Subject: Palletizing robot for packing-line builders

Hello,

We supply handling equipment to builders of filling and packing lines, who fit it into their own lines. They want a palletizing robot arm that lifts a whole layer of oil jugs. We would sell it with its pedestal and jug gripper, 200 a year. We can pay up to €32,000 each, without the control cabinet.

A layer is fifteen jugs, five by three, 220 mm apart along the rows and 195 mm across. A jug weighs up to 6 kg. It has a neck ring, and level grooves 20 mm apart with 30° flanks in its sides. Expect oily jugs. Payload is 180 kg at the tool face, gripper included, and the load must always hang level. The tool face must follow ISO 9409-1-125-6-M10, because some builders fit their own tools.

We need 2.7 m from the robot's centre to the centre of the tool face. At 2 m out, the tool face must work from 700 to 2,200 mm above the floor. Lines differ, so the arm must serve the full circle, and the tool must turn at least 270° each way. The arm's movements should reach 100°/s and the tool 250°/s, and positions should repeat within 1 mm.

Floor space is 1,150 mm square. Our hall crane lifts 2,000 kg. Supply is 400 V three-phase, 5.8 kW, with air at 6 bar. Halls reach 40 °C and are full of cardboard dust. Nothing may drop if power or air fails, and the robot must still know its position after a weekend switched off.

Please plan for your own iron foundry and machine shop. As I understand it, your mill takes pieces up to 1.7 m long and you cannot grind gear teeth.

Regards

The designer's answer:

## What 180 kg at 2.7 m asks for

Fifteen jugs weigh 90 kg, so the gripper may weigh 90 kg. I limit acceleration with jugs to 5 m/s². One row of five then needs 5 × 6 × (9.81 + 5) = 444 N.

The load hangs level, so the tool needs only three movements in space and one turn: four driven axes. The load cases are gravity at long reach, the waist's inertia, and a runaway into the end stops.

## Where the motors sit, and what carries the weight

| Question | Option | Result |
|---|---|---|
| Keep the load level | tilt motor at the wrist | must hold 180 × 9.81 × 0.215 = 380 N m; one more drive to buy |
| | **two levelling parallelograms** | no motor: rods, a plate, pins and bearings |
| Drive the forearm | motor and reducer at the elbow, 84 kg | adds 84 × 9.81 × 1.2 × sin 60° = 0.86 kN m at the shoulder |
| | **crank and drive rod from the shoulder** | the weight stays in the turret |
| Carry the arm's weight | motor alone | about 6.5 kN m, over the reducer's 4.9 |
| | gas spring | needs its charge checked and refilled |
| | **steel spring balancer** | about 3.6 kN m left |

The price decides for rods and coil springs, and for one motor type on three axes.

## Geometry

The lower arm is 1,200 mm and the forearm 1,320 mm. The shoulder stands 300 mm before the waist axis, and the flange axis 215 mm before the wrist pivot. The linkage stops 20° short of straight, so the reach is 300 + 2,482 + 215 = 2,997 mm.

A 570 mm pedestal puts the shoulder 1,280 mm above the floor. Without it, the tool face at 2,200 mm height and 2 m out would need the forearm 23° above level; its limit is 20°.

The crank is 470 mm long. At 20° from folding flat, the drive rod carries 3.0 / (0.47 × sin 20°) = 19 kN. The short sides of both levelling linkages are angled so that they also stay about 20° from flat.

## Balancer

Two nested springs of opposite hand give 27 + 20 = 47 N/mm. The stroke is 249 mm, and the pull rises from 1.9 kN with the arm upright to 13.5 kN at full lean. There its lever about the shoulder is 243 mm, which gives 3.3 kN m. The worst remaining moment comes at about 60° of lean.

The balancer hangs outside the elbow, so it bends the far cheek: 13.5 kN × 173 mm = 2.3 kN m. The lower arm's side walls therefore thicken toward the elbow. The elbow's shims are chosen to spread the fork by 0.6 mm, so that its taper bearings keep their preload.

## Drives

| Axis | Needs | Has |
|---|---|---|
| Waist | 2,900 kg m² at full reach (estimate) | 7,840 N m peak: 120°/s in 0.8 s |
| Lower arm | 3.6 kN m (estimate) | 35 × 159 × 0.8 = 4.45 kN m; reducer 4.9 |
| Crank | 3.0 kN m (estimate) | the same |
| Flange | about 25 kg m² (estimate) | 4 × 81 × 0.8 = 259 N m: 300°/s in 0.5 s; reducer 412 |

At 110°/s the shoulder motors turn at 2,915 rpm, where 5.5 kW gives 18 N m. Full speed is for short moves.

The waist motor stands 195 mm off the axis, which leaves the centre free for cables. A 26-tooth pinion drives a 104-tooth gear ahead of a hollow 35.6:1 reducer. We cannot grind teeth, so both gears are cut from steel already quenched and tempered, and hobbed last.

## Stopping a full circle

A fixed stop would take its own width out of the circle. Instead, a 50 mm steel pin hangs under the turret, and a post on the base swings it 20.5° either way. The waist stops just past ±180°.

In a runaway the pin bends at 50³ / 6 × 335 = 7.0 kN m, with S355's minimum yield at this thickness. At full reach and speed the waist holds ½ × 2,900 × 2.09² = 6.3 kJ, which takes about 52° of bending. The flared pocket allows about 41°, which is too little. The pin is then replaced.

Polyurethane buffers stop the other two arm axes and keep the linkage from folding flat.

## Holding oily jugs

Jaws alone fail: with oil (friction 0.15) the middle row is held by 2 × 0.15 × 1,250 = 375 N, under the 444 N needed. So five inflatable cups hold the middle row under its neck rings, at 300 N each, and two swinging jaws press the outer rows against it.

An 80 mm cylinder at 5 bar pushes 2,513 N on a 150 mm lever. The bar hangs 300 mm down, so the squeeze is 1,257 N. Ribs on the rubber pads sit in the jugs' grooves and hold about 1,000 N by their flanks, even oiled.

## Pieces at 200 a year

| Family | Material | Process | What it asks of the shape |
|---|---|---|---|
| Base, turret, lower arm, crank, drive rod, forearm and tail, elbow plate, motor adapters | ductile iron | sand casting, milling | 1.5° draft, cored hollows, faced bosses |
| Levelling rods, wrist housing | aluminium A356 | sand casting | the same; less weight on the arm |
| Linkage pins, axles, elbow shaft, trunnion | 42CrMo4 | turning, grinding | plain steps |
| Caps, keepers, crank sleeve, tool flange | steel C45 | turning | round outlines |
| Balancer tube; head | S355; aluminium 6061 | sawn and honed; turned | bolted ends |
| Pedestal, outrigger | steel S235 | cut, sawn, welded | flat plates and square sections |
| Fan covers | steel DC01 | laser and bend | one blank each |
| Gripper | mainly aluminium | sawn, laser-cut, milled | stock sections |

At this volume sand patterns pay, and die-casting tools would not. The forearm with its tail is about 1.9 m long, over the mill's 1.7 m, so the tail is a separate casting on two M20 screws and two dowels. Hollow links keep the mass within the crane's limit.

Bought parts include motors, reducers, bearings, seals, buffers, cylinders, valves and cups. All four motors have brakes and absolute encoders.

## Cables and hoses

The harness rises through a fixed tube of 78 mm bore and twists there as the waist turns. At the elbow, the wrist's lines run in a 26 mm conduit that rolls on the forearm's round tube, bending to no less than R80. An 880 mm loop from an outrigger feeds the gripper. At 300° of flange turn it bends to R31.

## Assembly and service

The turret is built upside down with its reducer and base, then set on the pedestal. Lower arm and crank go in together, followed by the shoulder drives, forearm, wrist, levelling rods and balancer. The gripper is built on a bench. Two long M10 screws hold the balancer's springs while it is hung or removed.

Pivots have grease nipples. The encoders' back-up cells come out on a lid in the connector panel while the controller is on.

## Check against the brief

| Target | Verdict |
|---|---|
| 180 kg payload | met on static torque: gripper 89 + jugs 90 = 179 kg; 1 kg spare; moving loads on the wrist to be tested |
| Level load | met, by the linkage: its rods match the arms at 1,200 and 1,320 mm, and its short sides match in pairs at 385 and 389 mm |
| Reach 2.7 m | met, 2,997 mm |
| 700 to 2,200 mm high at 2 m | met, inside all joint limits: the lower arm leans 8 to 48° (limits −42 and 85°), the forearm dips 3 to 63° (−20 and 120°), and crank and lower arm stand 72 to 95° apart (20 and 160°) |
| Full circle; tool ±270° | met by the joints, ±180° and ±300°; the hose loop at the tool's limits is to be tested |
| 100°/s; 250°/s | missed with jugs: the 5 m/s² limit holds the waist to √(5 / (2.7 + 0.48)) = 1.25 rad/s, or 72°/s, at 2.7 m, and the tool to about 185°/s, since the outer jugs stand 0.48 m off its axis. Empty, the gearing allows 110 to 120°/s and 300°/s. With another tool at full load to be tested, since 3.6 kN m at 100°/s takes 7.9 kW at 80% efficiency, over the motor's rated 5.5 kW. Before release I ask the buyer whether 72°/s and 185°/s will do with jugs; if not, the grip must be proved at 1.75² × 3.18 = 9.7 m/s² for the waist and 4.36² × 0.48 = 9.1 m/s² for the tool |
| Repeat within 1 mm | to be tested; pivots run on preloaded taper bearings |
| Jug layer, oily | to be tested; relies on ribs meeting grooves. If they miss, the outer rows too have only about 375 N of the 444 N, and the bars' height is fixed: before release I must ask the buyer how far the grooves lie below the neck ring, and place the bars to suit |
| ISO tool face | met: six M10 on a 125 mm circle, 80 mm pilot, 10 mm dowel |
| 1,150 mm square | met at the floor, about 1,011 mm over soles and plugs; the shoulder motors swing wider above it |
| 2,000 kg | met: listed at 1,750 kg, from a sum over the pieces; the lifting eyes take the arm without its pedestal of about 280 kg, since two of them carry 2 × 860 = 1,720 kg |
| 400 V, 5.8 kW | voltage met; power missed at peaks, since the lower arm alone can take 7.9 kW: before release the cabinet needs a mains feed limited to 5.8 kW and a capacitor store for the excess, its size to be worked out; power over a cycle to be tested |
| Air at 6 bar | met; jaws are regulated to 5 bar |
| 40 °C, dust | to be tested; main motors are fan-cooled, pivots sealed |
| Nothing drops | brakes, valves that stay put and a check valve are fitted; to be tested |
| Position kept | battery-backed encoders; weekend to be tested |
| 200 a year | processes suit it; capacity to be tested |
| €32,000 | not costed; bought parts must be quoted and our own work priced before release |

Weak spots, none of which I accept as it stands:
- The lower arm's buffers stop motor torque and weight, but not a runaway at full speed; for the crank's buffers a runaway is to be tested. Before release, the lower arm's stops must be made to take that energy too, which may cost some lean.
- The waist's stop pin takes only about four fifths of the runaway's energy at minimum yield, and has nothing left for a motor that still drives. Before release it must be made thicker, with pocket and post to suit the greater force and still leave the full circle.
- The hose loop is tight at the flange's limits: R31, where 8 mm polyamide tube usually needs about 40 mm. It must be lengthened before release, and tried over the whole turn for kinks and snags.

None of these changes is in the model yet: it still has the lower arm's present stops, the 50 mm pin with its pocket and post, and the 880 mm hose loop, and it lacks the cabinet's limited mains feed and capacitor store.

design.py (build123d, millimetres) builds the pieces and their assembly, and ends with product, the parts list, where each made piece names the folder of its shop programs. Its other words: bodies: what moves as one, the first standing still; joins: how the copies of a body hold; joints: a tree, each at 0 in the pose drawn; stops: copies that meet at the end of a range; loops: pins that close a linkage; couples: gears, screws, belts and cables; followers: pushed along until they touch; springs: their two ends; cables: drawn only; order: each copy with the way it comes from, and how far; show: about six seconds of the product at work; stands: false if it is held, hung or bolted down; mounted: what a wall, door or bench holds; pushed: stays until it is moved on; yearly: how many are made in a year; spec: the ratings, loads, sizes and flows of such a product; drives: what moves each axis; tools: tool points with their payload; unit: two parts of one bought reducer or screw; tolerances: datums, sizes and fits that matter, by piece. Part 1 of 5:

FILE: design.py
"""Four-axis linkage palletizing robot, 180 kg class, on its pedestal and with a clamp gripper for oil jugs."""

import functools
import math

from build123d import *


# ---------------------------------------------------------------- skeleton
# Arm links lie in side frames: X along the link, Z from the arm's middle plane toward the levelling rods.
PEDESTAL_H, BASE_H, WAIST_GAP = 570, 220, 70
SHOULDER = (-300, 420)  # axes 2 and 3, from the middle of the turret's underside
LOWER_ARM, FOREARM, CRANK = 1200, 1320, 470
HORN = (340, 180)  # short side of the rear levelling parallelogram
MAST = (-300, 248)  # short side of the front levelling parallelogram
LUG = 245  # the balancer's lower pin stands this far over the shoulder
WRIST_X, FLANGE_DROP = -215, 200  # axis 4 and the flange's face, from the wrist pivot
BASE_YAW, LEAN, DIP, TOOL_YAW = 7, 28.5, 58.5, 2
RANGE_1, RANGE_2, RANGE_3, RANGE_4 = 180, (-42, 85), (-20, 120), 300
RANGE_INNER = (20, 160)  # between crank and lower arm: the controller keeps the linkage from folding flat

# ---------------------------------------------------------------- foundry and threads
DRAFT, LEAD_IN, CORED_PIN_D = 1.5, 0.8, 36
EDGE_BREAK, RIM_BREAK = 0.5, 1  # on cut edges that a hand meets; on the rims of faced cast bosses
PITCH = {3: 0.5, 4: 0.7, 5: 0.8, 6: 1, 8: 1.25, 10: 1.5, 12: 1.75, 14: 2, 16: 2, 20: 2.5}
TAP_DRILL = {3: 2.5, 4: 3.3, 5: 4.2, 6: 5, 8: 6.8, 10: 8.5, 12: 10.2, 14: 12, 16: 14, 20: 17.5}
CLEARANCE = {3: 3.4, 4: 4.5, 5: 5.5, 6: 6.6, 8: 9, 10: 11, 12: 13.5, 16: 17.5, 20: 22}
COUNTERBORE = {6: 11, 8: 15, 10: 18, 12: 21, 16: 26, 20: 33}
SLIP, TIGHT, SEATED, HOUSED = 0.03, 0.05, 0.015, 0.04  # off a sliding shaft; on a pressed one; on a bearing's journal; off an outer ring's seat
DOWEL, DOWEL_PLAY, DOWEL_POSITION = (10, 24), 0.03, 0.025  # a dowel is pressed into one piece and slides in the other, which is reamed over size
FLOATING = 0.02  # on the H7 seat of a ball bearing, whose outer ring slides
SHIM = 0.5  # under each bearing cap; 0.1 to 1 is chosen at assembly to preload the taper rollers
CLAMP_UP, CLAMP_STUD = 24, 10  # cable clamps: height of the bore, length of the stud
CONDUIT_D = 26  # corrugated polyamide

# ---------------------------------------------------------------- linkage pivots, inside
PIN_D, JOURNAL_D, COLLAR_D, COLLAR_T = 45, 40, 52, 4
AXLE_TIGHT, ELBOW_TIGHT = 0.05, 0.07  # H7/s6: axles and elbow shaft are chilled and pressed into their links, up to a collar
PIVOT_OD, PIVOT_T, PIVOT_SEAL_OD, PIVOT_LIP_D = 68, 19, 62, 54  # bearing 32008, seal 45 x 62 x 8
EYE_R, EYE_W, EYE_GAP, PIN_BOSS_R, BOSS_L, HORN_BOSS_L = 54, 55, 4, 48, 60, 125
CAP_D, CAP_T, CAP_SPIGOT, CAP_PCD = 104, 10, 6, 86
KEEPER_D, KEEPER_T, KEEPER_PCD, WASHER_T = 80, 10, 26, 6
FORK_IN, FORK_OUT, WRIST_IN, WRIST_OUT = 32, 68, 92, 128
FRONT_ROD_Z, REAR_ROD_Z, BALANCER_Z = 144, 275, 272  # inner faces of the eyes
ROD_DEPTH, ROD_W, DRIVE_EYE_R = 64, 38, 48

# ---------------------------------------------------------------- elbow, inside
# The balancer bends the far cheek outward, so the elbow's shims are chosen to spread the fork by 0.6 mm, and its bearings keep their preload.
ELBOW_D, ELBOW_JOURNAL, ELBOW_OD, ELBOW_T, ELBOW_SEAL_OD = 70, 60, 110, 23.75, 90  # bearing 30212, seal 70 x 90 x 10
ELBOW_R, ELBOW_IN, ELBOW_OUT, ELBOW_SPIGOT, ELBOW_PCD, RETAINER_T = 90, 88, 165, 10, 150, 30
ELBOW_COLLAR_D, GREASE_WAY_ANGLE, GREASE_WAY_R, GREASE_WAY_Z = 78, -135, 44, 12
PLATE_JOURNAL, PLATE_OD, PLATE_T, PLATE_B, PLATE_SEAL_OD = 50, 90, 21.75, 20, 80  # bearing 30210, seal 60 x 80 x 8
PLATE_HUB_R, PLATE_IN, PLATE_OUT, PLATE_MID, PLATE_WEB, PLATE_FLOOR = 76, 199, 285, 231, 30, 211
PLATE_CAP_D, PLATE_CAP_PCD, PLATE_WASHER_T, RETAINER_BORE = 130, 110, 10, 68

# ---------------------------------------------------------------- shoulder
CHEEK_R, CHEEK_IN, CHEEK_OUT, CHEEK_PAD, TURRET_WALL = 175, 180, 257, 262, 16
RV_D, RV_FLANGE_D, RV_PCD, RV_SEAT, RV_FLANGE_T, RV_FACE, RV_BACK = 284, 325, 305, 244, 20, 172, 272
RV_OUT_D, RV_OUT_PCD, RV_PILOT, RV_RATIO = 240, 170, 100, 159
ADAPTER_D, ADAPTER_T, ADAPTER_BOSS_D, ADAPTER_BOSS_H, ADAPTER_NECK, MOTOR_Z = 335, 24, 245, 80, 136, 430
ROOT_R, ROOT_PLATE, ROOT_SLOT = 160, 137, (-90, 108)
SLEEVE_D, SLEEVE_BEARING_OD, SLEEVE_BEARING_W, SLEEVE_PCD, SLEEVE_PILOT = 200, 250, 24, 130, 70  # bearing 61840
CRANK_HUB_R, CRANK_FACE, CRANK_PLATE = 100, 84, 22
CRANK_DOWEL, CRANK_DOWEL_PCD, CRANK_DOWEL_DEEP = (12, 30), 158, 17
ARM_WALL, FOREARM_WALL = 11, 9
# x along the link, from y, to y, half width, corner radius
LOWER_ARM_ROWS = [(0, -152, 140, 160, 22), (100, -142, 124, 157, 22), (200, -114, 104, 148, 22), (300, -94, 92, 137, 22), (400, -83, 88, 129, 22),
                  (500, -79, 89, 125, 22), (600, -78, 91, 124, 22), (700, -78, 92, 124, 22), (800, -78, 92, 125, 22), (900, -79, 92, 128, 22),
                  (1000, -81, 90, 135, 22), (1100, -83, 87, 145, 22), (1200, -84, 84, 152, 22)]
FOREARM_ROWS = [(-1320, -48, 50, 70, 18), (-1190, -32, 82, 66, 18), (-1060, -10, 110, 65, 18), (-930, 2, 130, 66, 18), (-800, 10, 146, 68, 18),
                (-670, 15, 158, 70, 18), (-540, 18, 168, 72, 18), (-410, 18, 174, 74, 18), (-280, 15, 178, 76, 18), (-150, 4, 179, 78, 18),
                (-20, -10, 177, 79, 18), (110, 4, 168, 78, 18), (240, 18, 142, 72, 18), (370, -14, 98, 66, 18), (500, -36, 38, 63, 18)]
LOWER_ARM_HOLES, LOWER_ARM_HOLE_D = [(480, 6), (765, 6)], 70
ARM_PADS, ARM_PAD_D, ARM_PAD_H, ARM_THREAD = (350, 920), 44, 6, (198, -19)  # on its back and in its side, tapped for the user's fittings
SCOOP_AT, SCOOP_SLANT, SCOOP_R, SCOOP_WINDOW = (850, 92), 33, 78, (70, (70, 140))  # the forearm folds into it
SCOOP_FILL = 15  # from this height over the scoop's floor, its flanks are one with the side walls
TAIL_AT, TAIL_SLANT, TAIL_FLANGE = (190, 89), 14, 34  # the forearm is longer than the mill's travel, so its tail is bolted on
FOREARM_HOLE, FOREARM_HOLE_D, FOREARM_SLOT, FOREARM_HUB, FOREARM_HUB_R, HUB_RELIEF = (-380, 90), 56, (-1030, 50), 84, 72, (72, 18)
BELLY_WINDOW, BELLY_WINDOW_W, FOREARM_TUBE_R, CONDUIT_SLOT = (-185, 72), 88, 58, (-690, 105)  # the window's two arches; the slot is in the far side
ROOF_CLAMP_X = -320  # the conduit is held here after the elbow, and by the lower arm's upper hole before it
SIDE_CLAMPS, FOREARM_BOSS, FOREARM_BOSS_D, TAIL_PAD_X = [(-810, 95), (-1125, 50)], (-558, 115), 24, 205

# ---------------------------------------------------------------- waist, inside
WAIST_PLAY, WAIST_RING_D = 0.1, 181  # in the turret's seat; the O-ring on the base
WAIST_D, WAIST_PCD, WAIST_PILOT, WAIST_OUT_D, WAIST_OUT_PCD, WAIST_OUT_PILOT, WAIST_RATIO = 440, 410, 350, 330, 250, 160, 35.6
DECK_R, DECK_H, DECK_WALL, DECK_FLANGE_R, DECK_FLANGE_H, GEAR_ROOM_D, GEAR_ROOM_H = 225, 130, 22, 238, 45, 336, 84
# No machine here grinds teeth, so both gears are cut from steel that is already quenched and tempered to 300 HB, and finish-hobbed last, to grade 7.
# Their flanks carry 340 MPa at rated torque and 540 at the motor's peak
MODULE, WHEEL_TEETH, PINION_TEETH, WHEEL_Z, WHEEL_W, WHEEL_PCD, BACKLASH = 3, 104, 26, 40, 28, 138, 0.2
WHEEL_HUB_D, WHEEL_BEARING_OD, WHEEL_BEARING_W, WHEEL_BORE = 110, 140, 16, 96  # bearing 61822
TUBE_D, TUBE_WALL, TUBE_SEAL_OD = 90, 6, 110
WELL_D, WELL_BOSS_D, WELL_FLOOR, WELL_FLOOR_T = 100, 140, 35, 13  # round the pinion
PINION_HUB_D, PINION_COLLAR_D, PINION_BEARING_OD, PINION_BEARING_W, PINION_BEARING_Z = 60, 68, 95, 18, 80  # bearing 6012, which takes the tooth force off the motor
MOTOR_1_R, MOTOR_1_ANGLE, MOTOR_1_H = MODULE * (WHEEL_TEETH + PINION_TEETH) / 2, 77, 230
PIVOT_SEAT, ELBOW_SEAT, PLATE_SEAT = (round(d - HOUSED, 2) for d in (PIVOT_OD, ELBOW_OD, PLATE_OD))
SLEEVE_SEAT, WHEEL_SEAT, PINION_SEAT = (round(d + FLOATING, 2) for d in (SLEEVE_BEARING_OD, WHEEL_BEARING_OD, PINION_BEARING_OD))

# ---------------------------------------------------------------- end stops, up to 2 degrees beyond the controller's limits
# Axis 1: a steel pin hangs under the turret's front; the base's post swings it aside until it lies against its pocket's end.
STOP_R, STOP_UP, STOP_D, STOP_ENDS = 305, 155, 50, (-248, 20)  # the pivot, from the middle of the turret's underside; the pin, from its pivot
STOP_SWING, STOP_GAP, STOP_CHEEKS, STOP_PIVOT, STOP_WINDOW = 20.5, 52, (-50, 44), (20, 70, 16), 36  # the pivot goes in from behind, through a cored way
STOP_FLARE, STOP_FLARE_DROP = 62, 70  # from upright, about a point under the pivot: the pin bends level with the turret's floor
# Buffers on the drive rod's eyes keep the linkage from folding flat
BUFFER_D, ROD_BUFFER_H, BUFFER_STUD, ROD_BUFFER_Y = 50, 30, 16, 43
# Axis 2: a block inside the horn carries two thin buffers. A heel under the lower arm's root meets the one on its end, and the arm's back
# the one on its side; they stop the arm before the rear rod reaches the motor adapter or the elbow plate
SHOULDER_BUFFER, BUFFER_Z, BUFFER_BLOCK_R, BUFFER_BLOCK_L, BUFFER_BLOCK_ANGLE = (70, 15), 132, 167, 200, -30
FORWARD_STOP, ARM_HEEL_R, ARM_HEEL_L = RANGE_2[1] + 0.3, 214, 100
ARM_HEEL_ANGLE = BUFFER_BLOCK_ANGLE - 90 - FORWARD_STOP
# Axis 3: a post in the turret carries two buffers back to back. The crank's web meets one, and a heel on its hub the other,
# 0.2 degrees past each limit; the motor's peak torque squeezes them 1.4 degrees more
CRANK_BUFFER, CRANK_STOP_R, CRANK_STOPS, CRANK_POST_W = (70, 25), 185, (RANGE_3[0] - 0.2, RANGE_3[1] + 0.2), 72
WEB_ANGLE, WEB_T, HEEL_ANGLE, HEEL_R, HEEL_W = -14, 22, 173, 218, 90

# ---------------------------------------------------------------- servo motors
# bolt: size and length of the screw that draws a gear onto the shaft's end, and the depth of its thread, DIN 332 D
MOTOR = dict(side=180, flange=20, pcd=200, screw=12, spigot=114.3, shaft=35, reach=79, stator=135, brake=185, length=240, cap=112, key=(10, 8, 50), bolt=(12, 90, 28))
WRIST_MOTOR = dict(side=110, flange=12, pcd=130, screw=8, spigot=95, shaft=19, reach=40, stator=92, brake=125, length=163, cap=76, key=(6, 6, 25), bolt=(6, 35, 16))
COVER_T, COVER_TOP, COVER_EDGE, COVER_SCREW_Y, COVER_SCREW_Z = 1.5, 148, 38, 47, (40, 115)
COVER_GAP = 10  # the fan's air leaves down both sides of the motor
COVER_IN, COVER_END, COVER_END_SCREWS = MOTOR["side"] / 2 + COVER_GAP, MOTOR["brake"] + COVER_GAP, [(48, 62), (-48, 62)]
COVER_L = COVER_END + COVER_T - 2
FAN, FAN_T, FAN_PITCH, FAN_BORE = 120, 25, 105, 116

# ---------------------------------------------------------------- wrist
TUB_R, TUB_LOW, TUB_TOP, WRIST_HUB = 100, -118, -55, 88
WRIST_RV_D, WRIST_RV_FLANGE_D, WRIST_RV_PCD, WRIST_RV_FACE, WRIST_RV_OUT_PCD, WRIST_RATIO = 118, 159, 143, -168, 58, 81
FLANGE_D, FLANGE_PCD, FLANGE_PILOT = 160, 125, 80  # ISO 9409-1-125-6-M10
OUTRIGGER_X, OUTRIGGER_Y, OUTRIGGER_L, OUTRIGGER_SCREW = -325, -75, 260, 32

# ---------------------------------------------------------------- base and pedestal
DRUM_R, DRUM_H, DRUM_GAP, BASE_WALL, NECK_R, NECK_PLATE = 315, 185, 14, 14, 200, 34
DRUM_TOP_T = 36  # carries the overturning moment, 17 kN m, from the neck to the wall, and roofs the connector box under the stop post
FOOT_T, FOOT_W, FOOT_TIP, FOOT_BOLT, EYE_BOLT_R, RIB_T, SPOT_FACE = 48, 276, 548, (452, 62), 490, 22, 3
BOX_X, BOX_W, BOX_MID, PANEL, PANEL_T = 400, 296, 100, (284, 160), 6
PEDESTAL, POST, POST_WALL, TABLE_T, TABLE_BORE, SOLE, SOLE_T, SOLE_OUT = 870, 100, 6, 25, 480, 230, 20, 70

# ---------------------------------------------------------------- balancer, inside
CAN_D, CAN_WALL, CAN_HONED, CAN_L, CAN_PCD, CAN_TOP, CAN_CAP_T = 200, 15, 0.5, 665, 185, 70, 20
HEAD_D, HEAD_UP, HEAD_FLAT, HEAD_FLANGE, TRUNNION_D, TRUNNION_BUSH = 168, 50, 70, 14, 60, (65, 40)
PULL_ROD_D, PULL_ROD_L, PISTON_T, BALANCER_EYE_L = 30, 720, 20, 115
# Shot-peened, with ground ends; 47 N/mm in all: 1.9 kN with the lower arm upright, 13.5 kN and 3.3 kN m at full reach.
SPRING_STEP_D, SPRING_STEP = 124, 8  # on cap and piston: it centres the outer spring and seats the inner one
SPRINGS = {"outer": dict(wire=18, outer=162, coils=13, free=660, hand="right", seat=0), "inner": dict(wire=14, outer=116, coils=18, free=610, hand="left", seat=SPRING_STEP)}
GUIDE_D, GUIDE_BORE, GUIDE_L, GUIDE_FLANGE = 84, 70, 180, (98, 6)  # keeps the inner spring from buckling
JACK_Y, JACK_THREAD = 55, 30  # two long screws M10 through the head hold the piston down while the balancer is hung or taken off
TRUNNION_GROOVE, GROOVE_X, BAND = (48, 11), 35, (1.5, 9.7)  # a screw in the groove keeps the head on its pin; the piston runs on a band

# ---------------------------------------------------------------- gripper: X along the beam
# Three rows of five jugs of up to 6 kg, 220 apart and 195 across. Five cups hold the middle row by its necks; two swinging jaws press the outer rows against it.
# Each cylinder stalls on the jugs, as drawn, with 30 mm of the pad's travel left; at the regulator's 5 bar it gives 1250 N at the bar, whatever their width.
# With jugs the controller keeps to 5 m/s2, so a row needs 445 N. Dry friction (0.55 at the pad, 0.25 between jugs) holds 1000 N; the cups hold 1500 N and carry 725.
# The pad's ribs lie in the jugs' grooves, and hold 1000 N by their 30 degree flanks even when oiled (0.15)
SPOOL_D, SPOOL_H, SPOOL_PCD, SPOOL_FLANGE, SADDLE, SADDLE_T = 100, 125, 72, 14, (260, 210), 12
LOOP_RISE, SPOOL_BEVEL = 40, 9  # a clamp on the bevel under the spool's flange aims the hose loop up, over all that turns
KEY_HOLE_D, SADDLE_DOWEL, SADDLE_DOWEL_X = 13, (8, 30), 35  # the flange's screws are driven from below, through the frame
BEAM, BEAM_L, BEAM_Y, BEAM_SLOT, BEAM_LIP, BEAM_SLOT_DEEP, END_PLATE_T = 80, 1260, 60, 8.2, 4.5, 12.2, 6
BEAM_TOP = -SPOOL_H - SADDLE_T
CROSS_X, CROSS_D, CROSS_UP, SHAFT_BLOCK = 350, 30, 35, (60, 140, 60)
CROSS_FLAT = (14, 1.5)  # under each set screw
JAW_Y, JAW_DROP, JAW_D, JAW_KEY, CARRIER_R, CARRIER_T, CARRIER_L, FLANGED_BOLTS = 290, 120, 30, (8, 7, 45), 28, 70, 195, 117  # bearings UCFL206
CROSS_L = 2 * JAW_Y + CARRIER_T  # the carriers bear on the washers at its ends
HUB, HUB_W, HUB_UP, HUB_DOWN, HANGER = 50, 60, 30, 75, (50, 25, 450)
BAR, BAR_WALL, BAR_CORNER, BAR_DROP, BAR_SPARE, TIE_DROP = (1060, 25, 90), 3, 1, 300, 55, 44  # a tie of the hangers' section leads the lever's torque to the farther hanger
PAD_T, PAD_RIB, PAD_RIB_PITCH = 5, (3, 2, 30), 20  # oil-proof rubber on the bars' inner faces; a rib's height, crest and flank
LEVER, LEVER_OUT, LEVER_T, LEVER_EYE_T, LEVER_RELIEF, LEVER_BUSH = 150, 35, 45, 19.6, 80, (23, 15)
CYLINDER_X, CYLINDER_BORE, CYLINDER_ROD, STROKE, STROKE_OUT = 205, 80, 25, 50, 35  # ISO 15552
AIR_BAR, CYLINDER_BAR = 6, 5  # before and after the regulator
JUG_PITCH, CUP_D, CUP_H, CUP_PLATE = 220, 90, 170, (980, 160, 10)


# ================================================================ modelling aids
SLOPE = math.tan(math.radians(DRAFT))
UPRIGHT = Plane((0, 0, 0), (1, 0, 0), (0, 1, 0))  # in a side frame: z up, y away from the levelling rods
ACROSS = Plane((0, 0, 0), (1, 0, 0), (0, -1, 0))  # y is the old z
FLOOR = (Align.CENTER, Align.CENTER, Align.MIN)
ORIGIN = [(0, 0)]


def polar(r, angle, about=(0, 0)):
    return about[0] + r * math.cos(math.radians(angle)), about[1] + r * math.sin(math.radians(angle))


def circle_of(count, pcd, start=0, about=(0, 0)):
    return [polar(pcd / 2, start + 360 * k / count, about) for k in range(count)]


def corners(dx, dy, about=(0, 0)):
    return [(about[0] + i * dx, about[1] + j * dy) for i, j in ((1, 1), (-1, 1), (-1, -1), (1, -1))]


def belt(circles, grow=0):
    """The face inside a line drawn counter-clockwise round circles (x, y, r); a negative r is a hollow of the outline,
    and a bare radius is an arc that touches both of its neighbours."""
    ring = []
    for k, circle in enumerate(circles):
        if not isinstance(circle, tuple):
            (ax, ay, ra), (bx, by, rb) = circles[k - 1], circles[(k + 1) % len(circles)]
            p, q, span = abs(circle - ra), abs(circle - rb), math.hypot(bx - ax, by - ay)
            swing = math.copysign(math.acos((p * p + span * span - q * q) / (2 * p * span)), circle)
            circle = (*polar(p, math.degrees(math.atan2(by - ay, bx - ax) + swing), (ax, ay)), circle)
        ring.append((Vector(*circle[:2]), circle[2] + grow))
    normals = []
    for (a, ra), (b, rb) in zip(ring, ring[1:] + ring[:1]):
        ratio = (ra - rb) / (b - a).length
        normals.append(math.atan2((b - a).Y, (b - a).X) - math.acos(round(ratio) if abs(abs(ratio) - 1) < 1e-9 else ratio))
    edges, on = [], lambda c, r, t: c + Vector(math.cos(t), math.sin(t)) * r
    for k, (c, r) in enumerate(ring):
        come, go = normals[k - 1], normals[k]
        turn = (go - come) % math.tau if r > 0 else -((come - go) % math.tau)
        edges.append(Edge.make_three_point_arc(on(c, r, come), on(c, r, come + turn / 2), on(c, r, go)))
        start, end = on(c, r, go), on(*ring[(k + 1) % len(ring)], go)
        if (end - start).length > 1e-4:
            edges.append(Edge.make_line(start, end))
    return Face(Wire(edges))


def rounded(x0, y0, x1, y1, r):
    return [(x1 - r, y1 - r, r), (x0 + r, y1 - r, r), (x0 + r, y0 + r, r), (x1 - r, y0 + r, r)]


def slab(circles, low, high, edge=0, parting=None, grow=0):
    """A cast slab inside belt(circles), widest at its parting and drafted both ways from there, with rounded rims."""
    parting = (low + high) / 2 if parting is None else parting
    halves = []
    for end in (z for z in (low, high) if z != parting):
        with BuildPart() as half:
            extrude(Pos(0, 0, parting) * (belt(circles, grow) if end > parting else -belt(circles, grow)), abs(end - parting), taper=DRAFT)
            if edge:
                fillet(half.edges().group_by(Axis.Z)[-1 if end > parting else 0], edge)
        halves.append(half.solid())
    return halves[0].fuse(halves[1]) if halves[1:] else halves[0]


def spun(profile):
    """A solid of revolution about Z from corners (r, z); a third number is a corner's radius."""
    with BuildPart() as part:
        with BuildSketch(Plane.XZ) as sketch:
            Polygon(*[p[:2] for p in profile], align=None)
            for r, z, radius in (p for p in profile if len(p) == 3):
                fillet(sketch.vertices().sort_by_distance((r, z, 0))[0], radius)
        revolve(axis=Axis.Z)
    return part.solid()


def boss(r, low, high, edge=4, parting=None, at=(0, 0)):
    """A round cast boss, drafted both ways from its parting."""
    parting = (low + high) / 2 if parting is None else parting
    end = lambda z: (r - abs(z - parting) * SLOPE, z, edge) if edge and z != parting else (r - abs(z - parting) * SLOPE, z)
    return Pos(*at) * spun([(0, low), end(low), *[(r, parting)] * (low < parting < high), end(high), (0, high)])


def flowing(rows, wall=0, sides=None):
    """A smooth box girder through rows, drafted from z = 0; with wall, the room inside it."""
    wires = []
    for k, (x, y0, y1, half, r) in enumerate(rows):
        y0, y1, half, r = y0 + wall, y1 - wall, sides[k] if sides else half - wall, r - wall / 2
        lean, mid, deep = (half - r) * SLOPE, (y0 + y1) / 2, (y1 - y0) / 2
        edges = []
        for s in (1, -1):
            p = lambda y, z: Vector(x, mid + s * y, s * z)
            a, n = deep - lean - r, math.sqrt(0.5) * r
            edges += [Edge.make_line(p(deep, 0), p(a + r, half - r)), Edge.make_three_point_arc(p(a + r, half - r), p(a + n, half - r + n), p(a, half)),
                      Edge.make_line(p(a, half), p(-a, half)), Edge.make_three_point_arc(p(-a, half), p(-a - n, half - r + n), p(-a - r, half - r)),
                      Edge.make_line(p(-a - r, half - r), p(-deep, 0))]
        wires.append(Wire(edges))
    return Solid.make_loft(wires)


def blend(casting, radius, where=lambda edge: True):
    """Rounds the sharp inside corners of the casting that is being built."""
    part, faces = casting.solid(), {}
    for face in part.faces():
        for edge in face.edges():
            faces.setdefault(edge, []).append(face)
    turns = {edge: pair[0].normal_at(edge @ 0.5) - pair[1].normal_at(edge @ 0.5) for edge, pair in faces.items() if len(pair) == 2 and where(edge)}
    fillet([edge for edge, turn in turns.items() if turn.length > 0.3 and part.is_inside(edge @ 0.5 + turn.normalized() * 0.2)], radius)


def at_each(shape, points, z=0, way=1, plane=Plane.XY):
    return [plane.location * Pos(x, y, z) * Rot(0 if way > 0 else 180, 0, 0) * shape for x, y in points]


def round_bar(d, low, high, points=ORIGIN, plane=Plane.XY):
    return at_each(Solid.make_cylinder(d / 2, high - low), points, low, plane=plane)


def radial(angle, about=(0, 0), z=0):
    """A plane on an axis along Z; it looks outward at angle."""
    return Plane((*about, z), (0, 0, 1), (*polar(1, angle), 0))


def tapped(size, depth, points, z, way=1, plane=Plane.XY, drilled=0):
    """Blind tapped holes in a face at z that looks along way, drilled three pitches deeper than the thread at least."""
    r, floor = TAP_DRILL[size] / 2, -max(depth + 3 * PITCH[size], drilled)
    return at_each(spun([(0, 1), (size / 2, 1), (size / 2, -depth), (r, -depth), (r, floor), (0, floor - 0.6 * r)]), points, z, way, plane)


def blind(d, depth, points, z, way=1, plane=Plane.XY):
    """Drilled holes that end in the drill's point."""
    return at_each(spun([(0, 1), (d / 2, 1), (d / 2, -depth), (0, -depth - 0.3 * d)]), points, z, way, plane)


def sunk(size, sink, through, points, z, way=1, plane=Plane.XY, d=None, above=1):
    """Counterbored clearance holes for socket screws."""
    big, r = (d or COUNTERBORE[size]) / 2, CLEARANCE[size] / 2
    return at_each(spun([(0, above), (big, above), (big, -sink), (r, -sink), (r, -through), (0, -through)]), points, z, way, plane)


def seat(steps, points, z, way=1, plane=Plane.XY):
    """A stepped bore, (diameter, depth) by steps, with a lead-in at its mouth."""
    r = steps[0][0] / 2
    profile, top = [(0, 0), (r + LEAD_IN, 0)], -LEAD_IN
    for d, depth in steps:
        profile += [(d / 2, top), (d / 2, -depth)]
        top = -depth
    return at_each(spun([*profile, (0, top)]), points, z, way, plane)


def rim(r, parting, at, z, way=1):
    """The faced end of a drafted boss: its middle, its radius there, its height and the way that it looks."""
    return at, r - abs(z - parting) * SLOPE, z, way


def rim_chamfers(rims, plane=Plane.XY):
    ring = lambda r: spun([(r - RIM_BREAK - 1, 1), (r + 1, -RIM_BREAK - 1), (r + 1, 1)])
    return [at_each(ring(r), [at], z, way, plane)[0] for at, r, z, way in rims]


def cut(*groups):
    add([shape for group in groups for shape in (group if isinstance(group, list) else [group])], mode=Mode.SUBTRACT)


def clamp_thread(points, z, way=1, plane=Plane.XY):
    return tapped(8, CLAMP_STUD + 2, points, z, way, plane)


def flank(rows, x, column):
    """One size of a flowing girder between its rows."""
    a, b = next((a, b) for a, b in zip(rows, rows[1:]) if a[0] <= x <= b[0])
    return round(a[column] + (b[column] - a[column]) * (x - a[0]) / (b[0] - a[0]), 1)


def pivot_seat(at, z, through, way=1):
    """The seats of a pivot's bearings and seal, and the threads for its cap, in a face at z."""
    return seat([(PIVOT_SEAT, through - 11), (PIVOT_SEAL_OD, through - 2), (PIVOT_LIP_D, through + 2)], [at], z, way) + tapped(6, 15, circle_of(6, CAP_PCD, 30, at), z, way)


# ================================================================ castings
# Each *_casting() is the piece as poured, with stock on the faces that are machined; make_*() finishes it.
FOOT_ANGLES = (45, 135, 225, 315)
FOOT_BOLTS = [polar(s * FOOT_BOLT[1], a + 90, polar(FOOT_BOLT[0], a)) for a in FOOT_ANGLES for s in (1, -1)]
EYE_BOLTS = [polar(EYE_BOLT_R, a) for a in FOOT_ANGLES]
BOX_FACE = Plane((0, 0, BOX_MID), (0, 1, 0), (1, 0, 0))
CEILING, BASE_CLAMPS, BASE_EARTH = DRUM_H - DRUM_TOP_T, {k: polar(190, a) for k, a in ((2, -18), (4, -6), (1, 6), (3, 18))}, polar(190, -35)
WAIST_DRAIN = (-62, 0)  # under the lowest point of the waist's grease room
PANEL_SCREWS = [(x, y) for x in (-PANEL[0] / 2 + 9, 0, PANEL[0] / 2 - 9) for y in (-PANEL[1] / 2 + 9, PANEL[1] / 2 - 9)]


def base_shell(stock=0):
    foot = [(FOOT_TIP - 125, FOOT_W / 2 - 60, 60), (230, FOOT_W / 2 - 10, 10), (230, 10 - FOOT_W / 2, 10), (FOOT_TIP - 125, 60 - FOOT_W / 2, 60), (FOOT_TIP - 110, 0, 110)]
    with BuildPart() as rib:
        with BuildSketch(Plane.XZ):
            Polygon((230, 20), (FOOT_TIP - 105, 20), (FOOT_TIP - 105, FOOT_T + 4), (DRUM_R - 15, DRUM_H - 8), (230, DRUM_H - 8), align=None)
        extrude(amount=RIB_T / 2, both=True)
        draft(rib.faces().filter_by(Axis.Y), Plane.XY.offset(20), DRAFT)
        fillet(rib.edges().filter_by(lambda e: e.center().Z > FOOT_T + 10 and e.center().X > 240 and abs(e.center().Y) > 1), 5)
    with BuildPart() as shell:
        add(spun([(0, 0), (DRUM_R + 3, 0), (DRUM_R + 3 - DRUM_H * SLOPE, DRUM_H, 14), (NECK_R, DRUM_H, 6), (NECK_R - 1, BASE_H + stock), (0, BASE_H + stock)]))
        with PolarLocations(0, 4, FOOT_ANGLES[0]):
            add(slab(foot, 0, FOOT_T, 8, 0))
        blend(shell, 7)
        add(slab(rounded(200, -BOX_W / 2 - 4, BOX_X + 8, BOX_W / 2 + 4, 10), 0, DRUM_H - 1, 4, 0))
        add([Rot(0, 0, a) * Pos(0, s * (FOOT_W / 2 - RIB_T / 2 - 3)) * rib.part for a in FOOT_ANGLES for s in (1, -1) if abs(polar(1, a + 45 * s)[0] - 1) > 0.1])
        add(slab(rounded(285, -38, 345, 38, 20), DRUM_H - 10, DRUM_H + 68, 5, DRUM_H - 10))  # post opposite the zero of axis 1
        blend(shell, 4, lambda edge: edge.center().Z > DRUM_H - 2)
        if stock:
            extrude(shell.faces().sort_by(Axis.Z)[0], stock)
    return shell.part


def base_core():
    """The hollow of the drum and of the connector box, and the gap under the drum between the feet."""
    inner, (wide, high) = DRUM_R - BASE_WALL, (size / 2 - 19 for size in PANEL)
    with BuildPart() as core:
        add(slab(rounded(-DRUM_R - 30, -DRUM_R - 30, BOX_X + 50, DRUM_R + 30, 200), -30, DRUM_GAP, 0, -30))
        with PolarLocations(FOOT_TIP / 2 + 140, 4, FOOT_ANGLES[0]):
            Box(FOOT_TIP - 240, FOOT_W + 6, 100, mode=Mode.SUBTRACT)
        add(spun([(0, -30), (inner + 3, -30), (inner - 3, CEILING, 12), (NECK_R - 30, CEILING, 6), (NECK_R - 32, BASE_H - NECK_PLATE - 2, 6),
                  (TUBE_D / 2 - 9, BASE_H - NECK_PLATE - 2), (TUBE_D / 2 - 10, BASE_H + 30), (0, BASE_H + 30)]))
        extrude(BOX_FACE.offset(200) * belt(rounded(-wide, -high, wide, CEILING - BOX_MID, 12)), BOX_X - 200)
        extrude(BOX_FACE.offset(BOX_X - 40) * belt(rounded(-wide, -high, wide, high, 12)), 90)
    return core.part


BASE_RIMS = [rim(NECK_R - 1, BASE_H, (0, 0), BASE_H)]


def panel_seat(base):
    return base.faces().filter_by(Axis.X).filter_by_position(Axis.X, BOX_X - 0.1, BOX_X + 0.1)[0].outer_wire()


def make_base():
    with BuildPart() as base:
        add(base_shell())
        cut(base_core(), rim_chamfers(BASE_RIMS))
        with Locations((BOX_X + 10, 0, BOX_MID)):
            Box(20, BOX_W + 30, 2 * DRUM_H, mode=Mode.SUBTRACT)  # seat of the connector panel
        chamfer(panel_seat(base.part).edges(), EDGE_BREAK)
        cut(seat([(WAIST_OUT_PILOT, 7), (TUBE_D, NECK_PLATE - 6), (TUBE_D - 2 * TUBE_WALL, NECK_PLATE + 5)], ORIGIN, BASE_H),
            sunk(16, 0, NECK_PLATE + 1, circle_of(12, WAIST_OUT_PCD, 15), BASE_H - NECK_PLATE, -1, above=5),
            sunk(20, SPOT_FACE, FOOT_T + 1, FOOT_BOLTS, FOOT_T, d=42), tapped(6, 16, PANEL_SCREWS, BOX_X, plane=BOX_FACE))
        cut(round_bar(42, FOOT_T - SPOT_FACE, FOOT_T + 1, EYE_BOLTS), round_bar(20, -1, FOOT_T, EYE_BOLTS))
        cut(round_bar(COUNTERBORE[16], BASE_H - NECK_PLATE - 5, BASE_H - NECK_PLATE, [WAIST_DRAIN]), tapped(6, 10, [WAIST_DRAIN], BASE_H - NECK_PLATE, -1, drilled=NECK_PLATE - 6))
        cut(clamp_thread(BASE_CLAMPS.values(), CEILING, -1), tapped(6, 13, [BASE_EARTH], CEILING, -1))
    return base.part


HORN_AT, LUG_AT = (SHOULDER[0] + HORN[0], SHOULDER[1] + HORN[1]), (SHOULDER[0], SHOULDER[1] + LUG)
HORN_OUT, LUG_OUT = REAR_ROD_Z - EYE_GAP, BALANCER_Z - EYE_GAP
MOTOR_1_AT = polar(MOTOR_1_R, MOTOR_1_ANGLE)
CHEEK_OUTLINE = [(*SHOULDER, CHEEK_R), (-335, 165, 120), (-85, 80, 35), -330]
CONDUIT_HOLE, CONDUIT_HOLE_D = (SHOULDER[0] + 10, SHOULDER[1] - 228), 62
WAIST_PORTS = [polar(125, a) for a in (-35, 150)]  # grease in, grease and air out
DECK_CLAMPS = {1: (150, 118), 2: (185, -143), 3: (185, 143), 4: (172, 205)}  # radius and angle, by axis
CHEEK_THREADS, HORN_THREADS, HORN_WALL = [(SHOULDER[0] + 10 + k * 57, 104) for k in (-1, 0, 1)], [(-90, 296), (-30, 296)], (184, 206)  # the threads are for the user's fittings
STOP_FACE = Plane((-STOP_R, STOP_UP, 0), (0, 0, -1), (1, 0, 0))  # z runs back along the stop pin's pivot
BUFFER_BLOCK = Pos(*SHOULDER) * Rot(0, 0, BUFFER_BLOCK_ANGLE) * Pos(BUFFER_BLOCK_R, SHOULDER_BUFFER[1])  # on the corner between its two seats
BUFFER_SEATS = [Plane(BUFFER_BLOCK * radial(angle, at, BUFFER_Z).location)
                for angle, at in ((-90, (SHOULDER_BUFFER[0] / 2, 0)), (180, (0, BUFFER_BLOCK_L - SHOULDER_BUFFER[0] / 2)))]


def on_post(end, r, deep=0):
    """A point deep under the seat of the buffer at the crank's lower (0) or upper (1) limit, r along it from the shoulder."""
    angle, off = CRANK_STOPS[end] + (WEB_ANGLE, HEEL_ANGLE)[end], CRANK_BUFFER[1] + deep
    return polar(off if end else -off - WEB_T / 2, angle + 90, polar(r, angle, SHOULDER))


CRANK_SEATS = [radial(CRANK_STOPS[end] + facing, on_post(end, CRANK_STOP_R)) for end, facing in enumerate((WEB_ANGLE + 90, HEEL_ANGLE - 90))]


def turret_casting(stock=0):
    sx, sy = SHOULDER
    wall = [(HORN_AT[0], HORN_AT[1] - 8, 34), -260, (sx + 90, sy + 110, 30), (sx + 130, 110, 30), (62, 110, 30), -700]
    spine = [(HORN_AT[0] + 22, HORN_AT[1] - 10, 14), 640, (80, 110, 14), -702]
    lug = [(*LUG_AT, 45), -130, (sx - 112, sy + 110, 12), (sx + 112, sy + 110, 12), -130]
    block_low = BUFFER_Z - SHOULDER_BUFFER[0] / 2
    stop_lug = [(82, -137, 8), (95, -95, 15), (0, 0, 42), (-95, -95, 15), (-82, -137, 8)]
    inner, outer = CRANK_STOP_R - CRANK_BUFFER[0] / 2, CRANK_STOP_R + CRANK_BUFFER[0] / 2
    post = [(*on_post(0, outer, 4), 4), (*on_post(0, inner, 4), 4), (*on_post(1, inner, 4), 4), (*on_post(1, outer + 1, -10), -10), (-266, 180, 4), (-266, 54, 4), (-140, 54, 4)]
    with BuildPart() as turret:
        add(slab(CHEEK_OUTLINE, -CHEEK_OUT, CHEEK_OUT, 22, grow=5))
        cut(slab(CHEEK_OUTLINE, TURRET_WALL - CHEEK_OUT, CHEEK_OUT - TURRET_WALL, 10, grow=5 - TURRET_WALL))
        extrude(Pos(0, 0, -CHEEK_IN) * belt([(100, 700, 10), (-600, 700, 10), (-600, 252, 12), (-330, 252, 12), (-250, 112, 12), (100, 112, 12)]), 2 * CHEEK_IN, mode=Mode.SUBTRACT)
        for way in (1, -1):
            add(at_each(boss(CHEEK_R - 3, CHEEK_IN - 1, CHEEK_PAD + stock, 0, CHEEK_IN - 1), [SHOULDER], 0, way))
        add(UPRIGHT.location * spun([(0, -stock), (DECK_FLANGE_R, -stock), (DECK_FLANGE_R, DECK_FLANGE_H - 2, 5), (DECK_R, DECK_FLANGE_H - 2, 3), (DECK_R, DECK_H, 8),
                                     (0, DECK_H)]))
        add(round_bar(150, DECK_H - 5, DECK_H + 6 + stock, plane=UPRIGHT))
        add(UPRIGHT.location * Pos(*MOTOR_1_AT) * spun([(0, WELL_FLOOR - WELL_FLOOR_T), (WELL_BOSS_D / 2, WELL_FLOOR - WELL_FLOOR_T, 8), (WELL_BOSS_D / 2, MOTOR_1_H - 10), (0, MOTOR_1_H - 10)]))
        extrude(UPRIGHT.location * Pos(*MOTOR_1_AT, MOTOR_1_H - 24) * belt(rounded(-92, -92, 92, 92, 14)), 24 + stock)
        add(slab(wall, *HORN_WALL, 5, HORN_WALL[0]))
        add(slab(spine, 152, 200, 0, 152))
        add(boss(PIN_BOSS_R, HORN_OUT - HORN_BOSS_L - stock, HORN_OUT + stock, 0, HORN_OUT - HORN_BOSS_L - stock, HORN_AT))
        add(slab(lug, -CHEEK_OUT + 4, BOSS_L - LUG_OUT - 14, 5, BOSS_L - LUG_OUT - 14))
        add(boss(PIN_BOSS_R, -LUG_OUT - stock, BOSS_L - LUG_OUT + stock, 0, BOSS_L - LUG_OUT + stock, LUG_AT))
        blend(turret, 4, lambda edge: edge.center().Z < 0 and math.dist(tuple(edge @ 0.5)[:2], LUG_AT) < 52)
        blend(turret, 6, lambda edge: CHEEK_OUT - 10 < edge.center().Z < CHEEK_PAD and math.dist(tuple(edge @ 0.5)[:2], SHOULDER) < CHEEK_R + 2)
        extrude(BUFFER_BLOCK * Pos(0, 0, block_low) * belt(rounded(0, 0, SHOULDER_BUFFER[0], BUFFER_BLOCK_L, 4)), HORN_WALL[0] + 6 - block_low)
        add(STOP_FACE.location * slab(stop_lug, *STOP_CHEEKS, 4))
        extrude(belt(post), CRANK_POST_W / 2, both=True)
        cut(turret_cores(), round_bar(CORED_PIN_D, HORN_OUT - HORN_BOSS_L - 10, HORN_OUT + 10, [HORN_AT]), round_bar(CORED_PIN_D, -LUG_OUT - 10, BOSS_L - LUG_OUT + 10, [LUG_AT]))
    return turret.part


def turret_cores():
    """The reducers' bores, the conduit holes, the gear chamber, the pinion's well and the stop pin's pocket, with the way to its pivot."""
    chamber = UPRIGHT.location * spun([(0, -40), (GEAR_ROOM_D / 2, -40), (GEAR_ROOM_D / 2, 36, 4), (DECK_R - DECK_WALL, 36, 12), (DECK_R - DECK_WALL, DECK_H - DECK_WALL, 12),
                                       (85, DECK_H - DECK_WALL, 8), (85, GEAR_ROOM_H - 2, 4), (TUBE_D / 2, GEAR_ROOM_H - 2), (TUBE_D / 2, DECK_H + 30), (0, DECK_H + 30)])
    low, high, r, neck = PINION_BEARING_Z - 5, PINION_BEARING_Z + PINION_BEARING_W + 2, WELL_D / 2, PINION_BEARING_OD / 2 - 2.5
    well = UPRIGHT.location * Pos(*MOTOR_1_AT) * spun([(0, WELL_FLOOR), (r, WELL_FLOOR), (r, low), (neck, low), (neck, high), (r, high + 10), (r, MOTOR_1_H + 30), (0, MOTOR_1_H + 30)])
    swept = belt([(0, 0, STOP_D / 2), *[(*polar(170, s * STOP_SWING - 90), STOP_D / 2) for s in (-1, 1)]])
    mouth = Face(Wire.make_polygon([(0, -STOP_FLARE_DROP), *[polar(180, s * STOP_FLARE - 90, (0, -STOP_FLARE_DROP)) for s in (-1, 1)]]))
    pocket = [*[Solid.extrude(Pos(0, 0, -STOP_GAP / 2) * face, (0, 0, STOP_GAP)) for face in (swept, mouth)], *round_bar(STOP_D + 16, -STOP_GAP / 2, STOP_GAP / 2),
              *round_bar(STOP_WINDOW, STOP_CHEEKS[1], 180)]
    conduit = boss(CONDUIT_HOLE_D / 2 + 1, CHEEK_IN, CHEEK_PAD + 30, 0, CHEEK_IN)
    return [boss(RV_D / 2 + 1, -CHEEK_PAD - 30, CHEEK_PAD + 30, 0, at=SHOULDER), *[at_each(conduit, [CONDUIT_HOLE], 0, way)[0] for way in (1, -1)],
            chamber.cut(*round_bar(WELL_BOSS_D, low, DECK_H, [MOTOR_1_AT], UPRIGHT)), well, *[STOP_FACE.location * part for part in pocket]]


TURRET_RIMS = [rim(PIN_BOSS_R, HORN_OUT - HORN_BOSS_L, HORN_AT, HORN_OUT), rim(PIN_BOSS_R, BOSS_L - LUG_OUT, LUG_AT, -LUG_OUT, -1),
               *[rim(CHEEK_R - 3, way * (CHEEK_IN - 1), SHOULDER, way * CHEEK_PAD, way) for way in (1, -1)]]
DECK_RIMS = [rim(DECK_FLANGE_R, 0, (0, 0), 0, -1)]


def make_turret():
    with BuildPart() as turret:
        add(turret_casting())
        cut(rim_chamfers(TURRET_RIMS), rim_chamfers(DECK_RIMS, UPRIGHT))
        for way in (1, -1):
            cut(seat([(RV_FLANGE_D + 1, CHEEK_PAD - RV_SEAT), (RV_D, CHEEK_PAD - CHEEK_IN + 3)], [SHOULDER], way * CHEEK_PAD, way))
            cut(tapped(12, 24, circle_of(16, RV_PCD, 0, SHOULDER), way * RV_SEAT, way))
        cut(seat([(PIN_D, HORN_BOSS_L + 1)], [HORN_AT], HORN_OUT), seat([(PIN_D, BOSS_L + 1)], [LUG_AT], -LUG_OUT, -1),
            seat([(WAIST_PILOT + WAIST_PLAY, 16)], ORIGIN, 0, -1, UPRIGHT), tapped(12, 24, circle_of(16, WAIST_PCD, MOTOR_1_ANGLE + 11.25), 0, -1, UPRIGHT),
            seat([(WHEEL_SEAT, WHEEL_BEARING_W + 3)], ORIGIN, GEAR_ROOM_H - 2, -1, UPRIGHT), round_bar(PINION_SEAT, PINION_BEARING_Z - 6, DECK_H, [MOTOR_1_AT], UPRIGHT),
            seat([(TUBE_SEAL_OD, 13), (TUBE_D + 10, 40)], ORIGIN, DECK_H + 6, 1, UPRIGHT),
            seat([(MOTOR["spigot"], 6)], [MOTOR_1_AT], MOTOR_1_H, 1, UPRIGHT), round_bar(12, MOTOR_1_H - 25, MOTOR_1_H + 1, circle_of(4, MOTOR["pcd"], 45, MOTOR_1_AT), UPRIGHT))
        cut(round_bar(WHEEL_HUB_D + 14, GEAR_ROOM_H, GEAR_ROOM_H + WHEEL_BEARING_W + 3, plane=UPRIGHT),
            round_bar(6, GEAR_ROOM_H + 20, DECK_H + 1, WAIST_PORTS, UPRIGHT), clamp_thread([polar(*at) for at in DECK_CLAMPS.values()], DECK_H, 1, UPRIGHT))
        cut(round_bar(8, -CHEEK_OUT - 1, TURRET_WALL - CHEEK_OUT + 1, CHEEK_THREADS), *[tapped(10, BUFFER_STUD + 3, ORIGIN, 0, 1, face) for face in BUFFER_SEATS],
            *[tapped(10, BUFFER_STUD + 1, ORIGIN, 0, 1, face) for face in CRANK_SEATS], round_bar(8, HORN_WALL[0] - 1, HORN_WALL[1] + 1, HORN_THREADS),
            round_bar(STOP_PIVOT[0], 0, STOP_CHEEKS[1] + 1, plane=STOP_FACE), round_bar(STOP_PIVOT[2], STOP_CHEEKS[0] - 1, 0, plane=STOP_FACE))
    return turret.part


def adapter_casting(stock=0):
    """z = 0 lies on the reducer's flange."""
    top = MOTOR_Z - RV_SEAT - RV_FLANGE_T
    with BuildPart() as adapter:
        add(spun([(0, -stock), (ADAPTER_D / 2, -stock), (ADAPTER_D / 2 - 0.7, ADAPTER_T, 3), (ADAPTER_BOSS_D / 2 + 1, ADAPTER_T, 5), (ADAPTER_BOSS_D / 2 - 0.5, ADAPTER_BOSS_H, 12),
                  (0, ADAPTER_BOSS_H)]))
        add(slab(rounded(-ADAPTER_NECK / 2, -ADAPTER_NECK / 2, ADAPTER_NECK / 2, ADAPTER_NECK / 2, 26), ADAPTER_BOSS_H - 5, top - 10, 0, ADAPTER_BOSS_H - 5))
        add(slab(rounded(-91, -91, 91, 91, 12), top - 20, top + stock, 0, top - 20))
        blend(adapter, 8)
        cut(adapter_core())
    return adapter.part

def adapter_core():
    top, room = MOTOR_Z - RV_SEAT - RV_FLANGE_T, ADAPTER_BOSS_D / 2 - 14
    return spun([(0, -30), (room + 2, -30), (room, ADAPTER_BOSS_H - 14, 10), (49, ADAPTER_BOSS_H - 14, 6), (48, top - 30, 6), (33, top - 26), (32, top + 30), (0, top + 30)])


ADAPTER_PORTS = [(0, 98), (0, -98)]


def make_motor_adapter():
    top = MOTOR_Z - RV_SEAT - RV_FLANGE_T
    with BuildPart() as adapter:
        add(adapter_casting())
        cut(seat([(RV_D, RV_BACK - RV_SEAT - RV_FLANGE_T + 2)], ORIGIN, 0, -1), sunk(12, 9, ADAPTER_T + 1, circle_of(16, RV_PCD), ADAPTER_T),
            seat([(MOTOR["spigot"], 6), (80, 16), (72, 32)], ORIGIN, top), round_bar(12, top - 21, top + 1, circle_of(4, MOTOR["pcd"], 45)),
            round_bar(6, ADAPTER_BOSS_H - 16, ADAPTER_BOSS_H + 1, ADAPTER_PORTS))
    return adapter.part


ARM_PAD_FACES = [radial(-90, (x, flank(LOWER_ARM_ROWS, x, 1) - ARM_PAD_H)) for x in ARM_PADS]


def arm_pad():
    return spun([(0, -ARM_PAD_H - 5), (ARM_PAD_D / 2 + 4, -ARM_PAD_H - 5), (ARM_PAD_D / 2 - 2, -1, 3), (0, 0)])


@functools.cache
def lower_arm_shell(stock=0):
    heel = [(ARM_HEEL_R - 3, -3, 3), (ROOT_R - 30, -3, 3), (ROOT_R - 50, 8 - ARM_HEEL_L, 8), (ARM_HEEL_R - 10, -20, 8)]
    with BuildPart() as shell:
        add(flowing(LOWER_ARM_ROWS))
        add(spun([(0, 0), (ROOT_R + 2, 0), (ROOT_R - 2, RV_FACE - 8, 8), (0, RV_FACE - 8)]))
        add(boss(ELBOW_R + 4, 0, ELBOW_OUT + stock, 0, 0, (LOWER_ARM, 0)))
        split(bisect_by=Plane.XY)
        blend(shell, 8)
        mirror(about=Plane.XY)
        add(boss(RV_OUT_D / 2 + 1, RV_FACE - 9, RV_FACE + stock, 0, RV_FACE - 9))
        add(boss(ROOT_R - 15, 4 - RV_FACE - stock, 9 - RV_FACE, 0, 9 - RV_FACE))
        add([face.location * arm_pad() for face in ARM_PAD_FACES])
        add(Rot(0, 0, ARM_HEEL_ANGLE) * slab(heel, ROOT_SLOT[1] - 2, RV_FACE - 8, 0, ROOT_SLOT[1] - 2))
    return shell.part


SCOOP = Plane((*SCOOP_AT, 0), (0, 0, -1), (*polar(1, -SCOOP_SLANT), 0))  # z runs down the scoop's floor


@functools.cache
def lower_arm_core():
    """The hollow, the two forks and the side holes, with their prints."""
    sides = [130, 128, 126, 121, 116, 114, 113, 112, 102, 88, 82]  # the walls grow into the elbow's cheeks, which the balancer bends
    root = [(185, 150, 20), (-190, 190, 20), (-190, -190, 20), (295, -190, 20), (295, -80, 20)]
    elbow = [(1320, 130, 30), (1000, 130, 30), (1010, -130, 30), (1320, -130, 30)]  # its back is open for the tail's pad
    with BuildPart() as core:
        add(flowing(LOWER_ARM_ROWS[:11], ARM_WALL, sides))
        extrude(core.faces().sort_by(Axis.X)[-1], 15)
        cut(round_bar(2 * (SCOOP_R + ARM_WALL), -150, 300, [(0, SCOOP_R)], SCOOP))
        split(bisect_by=Plane(SCOOP.location * UPRIGHT.location).offset(SCOOP_FILL), keep=Keep.BOTTOM)
        add(round_bar(2 * SCOOP_R, -60, 185, [(0, SCOOP_R)], SCOOP))
        extrude(SCOOP.location * ACROSS.location * Pos(0, 0, -30) * belt([(0, z, SCOOP_WINDOW[0] / 2) for z in SCOOP_WINDOW[1]]), 60)
        add(boss(ROOT_R - 12, -ROOT_PLATE + 2, ROOT_PLATE, 8, 0))
        add(slab(root, *ROOT_SLOT, 8, 0))
        add(slab(elbow, -ELBOW_IN, ELBOW_IN, 12))
        add([boss(LOWER_ARM_HOLE_D / 2 + 3, -160, 160, 0, at=at) for at in LOWER_ARM_HOLES])
        add(boss(SLEEVE_D / 2 + 14, -RV_FACE - 30, -100, 0, -100))
        add(boss(RV_PILOT / 2 - 5, 100, RV_FACE + 30, 0, 100))
        add(boss(ELBOW_D / 2 + 4, -ELBOW_OUT - 30, ELBOW_OUT + 30, 0, at=(LOWER_ARM, 0)))
    return core.part


ARM_CLAMPS = [Plane((x, flank(LOWER_ARM_ROWS, x, 1) + ARM_WALL + 0.5, 0), (1, 0, 0), (0, 1, 0)) for x, _ in LOWER_ARM_HOLES]  # inside, by the side holes
ARM_THREAD_FACE = Plane((*ARM_THREAD, flank(LOWER_ARM_ROWS, ARM_THREAD[0], 3)))
ARM_RIMS = [rim(ELBOW_R + 4, 0, (LOWER_ARM, 0), way * ELBOW_OUT, way) for way in (1, -1)]


def make_lower_arm():
    elbow, depth = [(LOWER_ARM, 0)], ELBOW_SPIGOT + ELBOW_T + 1.25
    with BuildPart() as arm:
        add(lower_arm_shell())
        cut(lower_arm_core())
        cut(rim_chamfers(ARM_RIMS))
        cut(seat([(RV_PILOT, 8)], ORIGIN, RV_FACE), round_bar(16, ROOT_PLATE - 1, RV_FACE + 1, circle_of(12, RV_OUT_PCD, 15)),
            seat([(SLEEVE_SEAT, SLEEVE_BEARING_W + 5), (SLEEVE_BEARING_OD - 14, 36)], ORIGIN, 4 - RV_FACE, -1))
        for way in (1, -1):
            cut(seat([(ELBOW_SEAT, depth), (ELBOW_SEAL_OD, depth + 11), (ELBOW_D + 10, ELBOW_OUT - ELBOW_IN + 1)], elbow, way * ELBOW_OUT, way),
                tapped(8, 18, circle_of(8, ELBOW_PCD, 22.5, elbow[0]), way * ELBOW_OUT, way))
        cut(*[round_bar(8, -ARM_WALL - 3, 1, plane=at) for at in ARM_CLAMPS], *[round_bar(10, -ARM_WALL - ARM_PAD_H - 3, 1, plane=face) for face in ARM_PAD_FACES],
            round_bar(10, -2 * ARM_WALL - 3, 1, plane=ARM_THREAD_FACE))
    return arm.part


CRANK_OUTLINE = [(0, 0, CRANK_HUB_R), (235, -62, 66), (CRANK, 0, EYE_R + 2), -360]
CRANK_DOWELS = circle_of(4, CRANK_DOWEL_PCD, 15)
CRANK_PAD, CRANK_PAD_D = radial(100, (299, 0)), 60  # on the front of its web


def crank_casting(stock=0):
    web = [polar(80, WEB_ANGLE), polar(242, WEB_ANGLE), (CRANK - 105, -26)]
    heel = [(HEEL_R - 3, -3, 3), (60, -3, 3), (50, -66, 8), (HEEL_R - 9, -16, 8)]
    with BuildPart() as crank:
        add(slab(CRANK_OUTLINE, 3 - FORK_OUT, FORK_OUT - 3, 5, grow=1))
        extrude(Pos(0, 0, CRANK_PLATE - FORK_OUT + 3) * belt(rounded(-130, -170, CRANK - 90, 130, 10)), 2 * (FORK_OUT - 3 - CRANK_PLATE), mode=Mode.SUBTRACT)
        extrude(Pos(0, 0, -FORK_IN) * belt(rounded(CRANK - 110, -170, CRANK + 90, 130, 10)), 2 * FORK_IN, mode=Mode.SUBTRACT)
        for a, b in zip(web, web[1:]):
            extrude(Pos(0, 0, -50) * belt([(*a, WEB_T / 2), (*b, WEB_T / 2)]), 100)
        add(boss(CRANK_HUB_R - 6, -CRANK_FACE - stock, 50, 0, 0))
        blend(crank, 6, lambda edge: edge.center().X < CRANK - 92)
        add(Rot(0, 0, HEEL_ANGLE) * slab(heel, -HEEL_W / 2, HEEL_W / 2))
        add(CRANK_PAD.location * boss(CRANK_PAD_D / 2, -40, 0, 3, -40))
        for way in (1, -1):
            add(at_each(boss(EYE_R, FORK_OUT - 10, FORK_OUT + stock, 0, FORK_OUT - 10), [(CRANK, 0)], 0, way))
        cut(spun([(0, -100), (SLEEVE_PILOT / 2 - 6, -100), (SLEEVE_PILOT / 2 - 5, -50), (76, -50, 3), (76, -34), (62, -20), (65, 100), (0, 100)]))
    return crank.part


CRANK_RIMS = [rim(EYE_R, way * (FORK_OUT - 10), (CRANK, 0), way * FORK_OUT, way) for way in (1, -1)]


def make_crank():
    with BuildPart() as crank:
        add(crank_casting())
        cut(rim_chamfers(CRANK_RIMS))
        cut(seat([(SLEEVE_PILOT, 8)], ORIGIN, -CRANK_FACE, -1), round_bar(16, -CRANK_FACE - 1, -49, circle_of(12, SLEEVE_PCD)),
            round_bar(CRANK_DOWEL[0] + DOWEL_PLAY, -CRANK_FACE - 1, CRANK_DOWEL_DEEP - CRANK_FACE, CRANK_DOWELS))
        for way in (1, -1):
            cut(pivot_seat((CRANK, 0), way * FORK_OUT, FORK_OUT - FORK_IN, way))
    return crank.part


DRIVE_ROD_OUTLINE = [(0, 0, DRIVE_EYE_R), (270, -50, 105), (LOWER_ARM - 270, -50, 105), (LOWER_ARM, 0, DRIVE_EYE_R), (LOWER_ARM - 300, 280, -300), (300, 280, -300)]
DRIVE_ROD_WEB, DRIVE_ROD_HUB = 12, FORK_IN - 3  # the channel's floor and the parting; half an eye's width
ROD_BUFFERS = [radial(90, (x, ROD_BUFFER_Y)) for x in (0, LOWER_ARM)]


def drive_rod_casting(stock=0):
    channel = [(120, -35, 28), (270, -90, 50), (LOWER_ARM - 270, -90, 50), (LOWER_ARM - 120, -35, 28), (LOWER_ARM - 300, 280, -316), (300, 280, -316)]
    half = DRIVE_ROD_HUB
    with BuildPart() as rod:
        add(slab(DRIVE_ROD_OUTLINE, 2 - half, half - 2, 5, DRIVE_ROD_WEB))
        cut(slab(channel, -half - 5, DRIVE_ROD_WEB, 5, -half - 5))
        add([boss(44, -half - stock, half + stock, 0, DRIVE_ROD_WEB, (x, 0)) for x in (0, LOWER_ARM)])
        blend(rod, 3)
    return rod.part


def make_drive_rod():
    with BuildPart() as rod:
        add(drive_rod_casting())
        split(bisect_by=ROD_BUFFERS[0], keep=Keep.BOTTOM)
        cut(seat([(PIN_D, 2 * FORK_IN)], [(0, 0), (LOWER_ARM, 0)], DRIVE_ROD_HUB))
        cut(*[round_bar(10, -ROD_BUFFER_Y, 1, plane=face) for face in ROD_BUFFERS])
    return rod.part
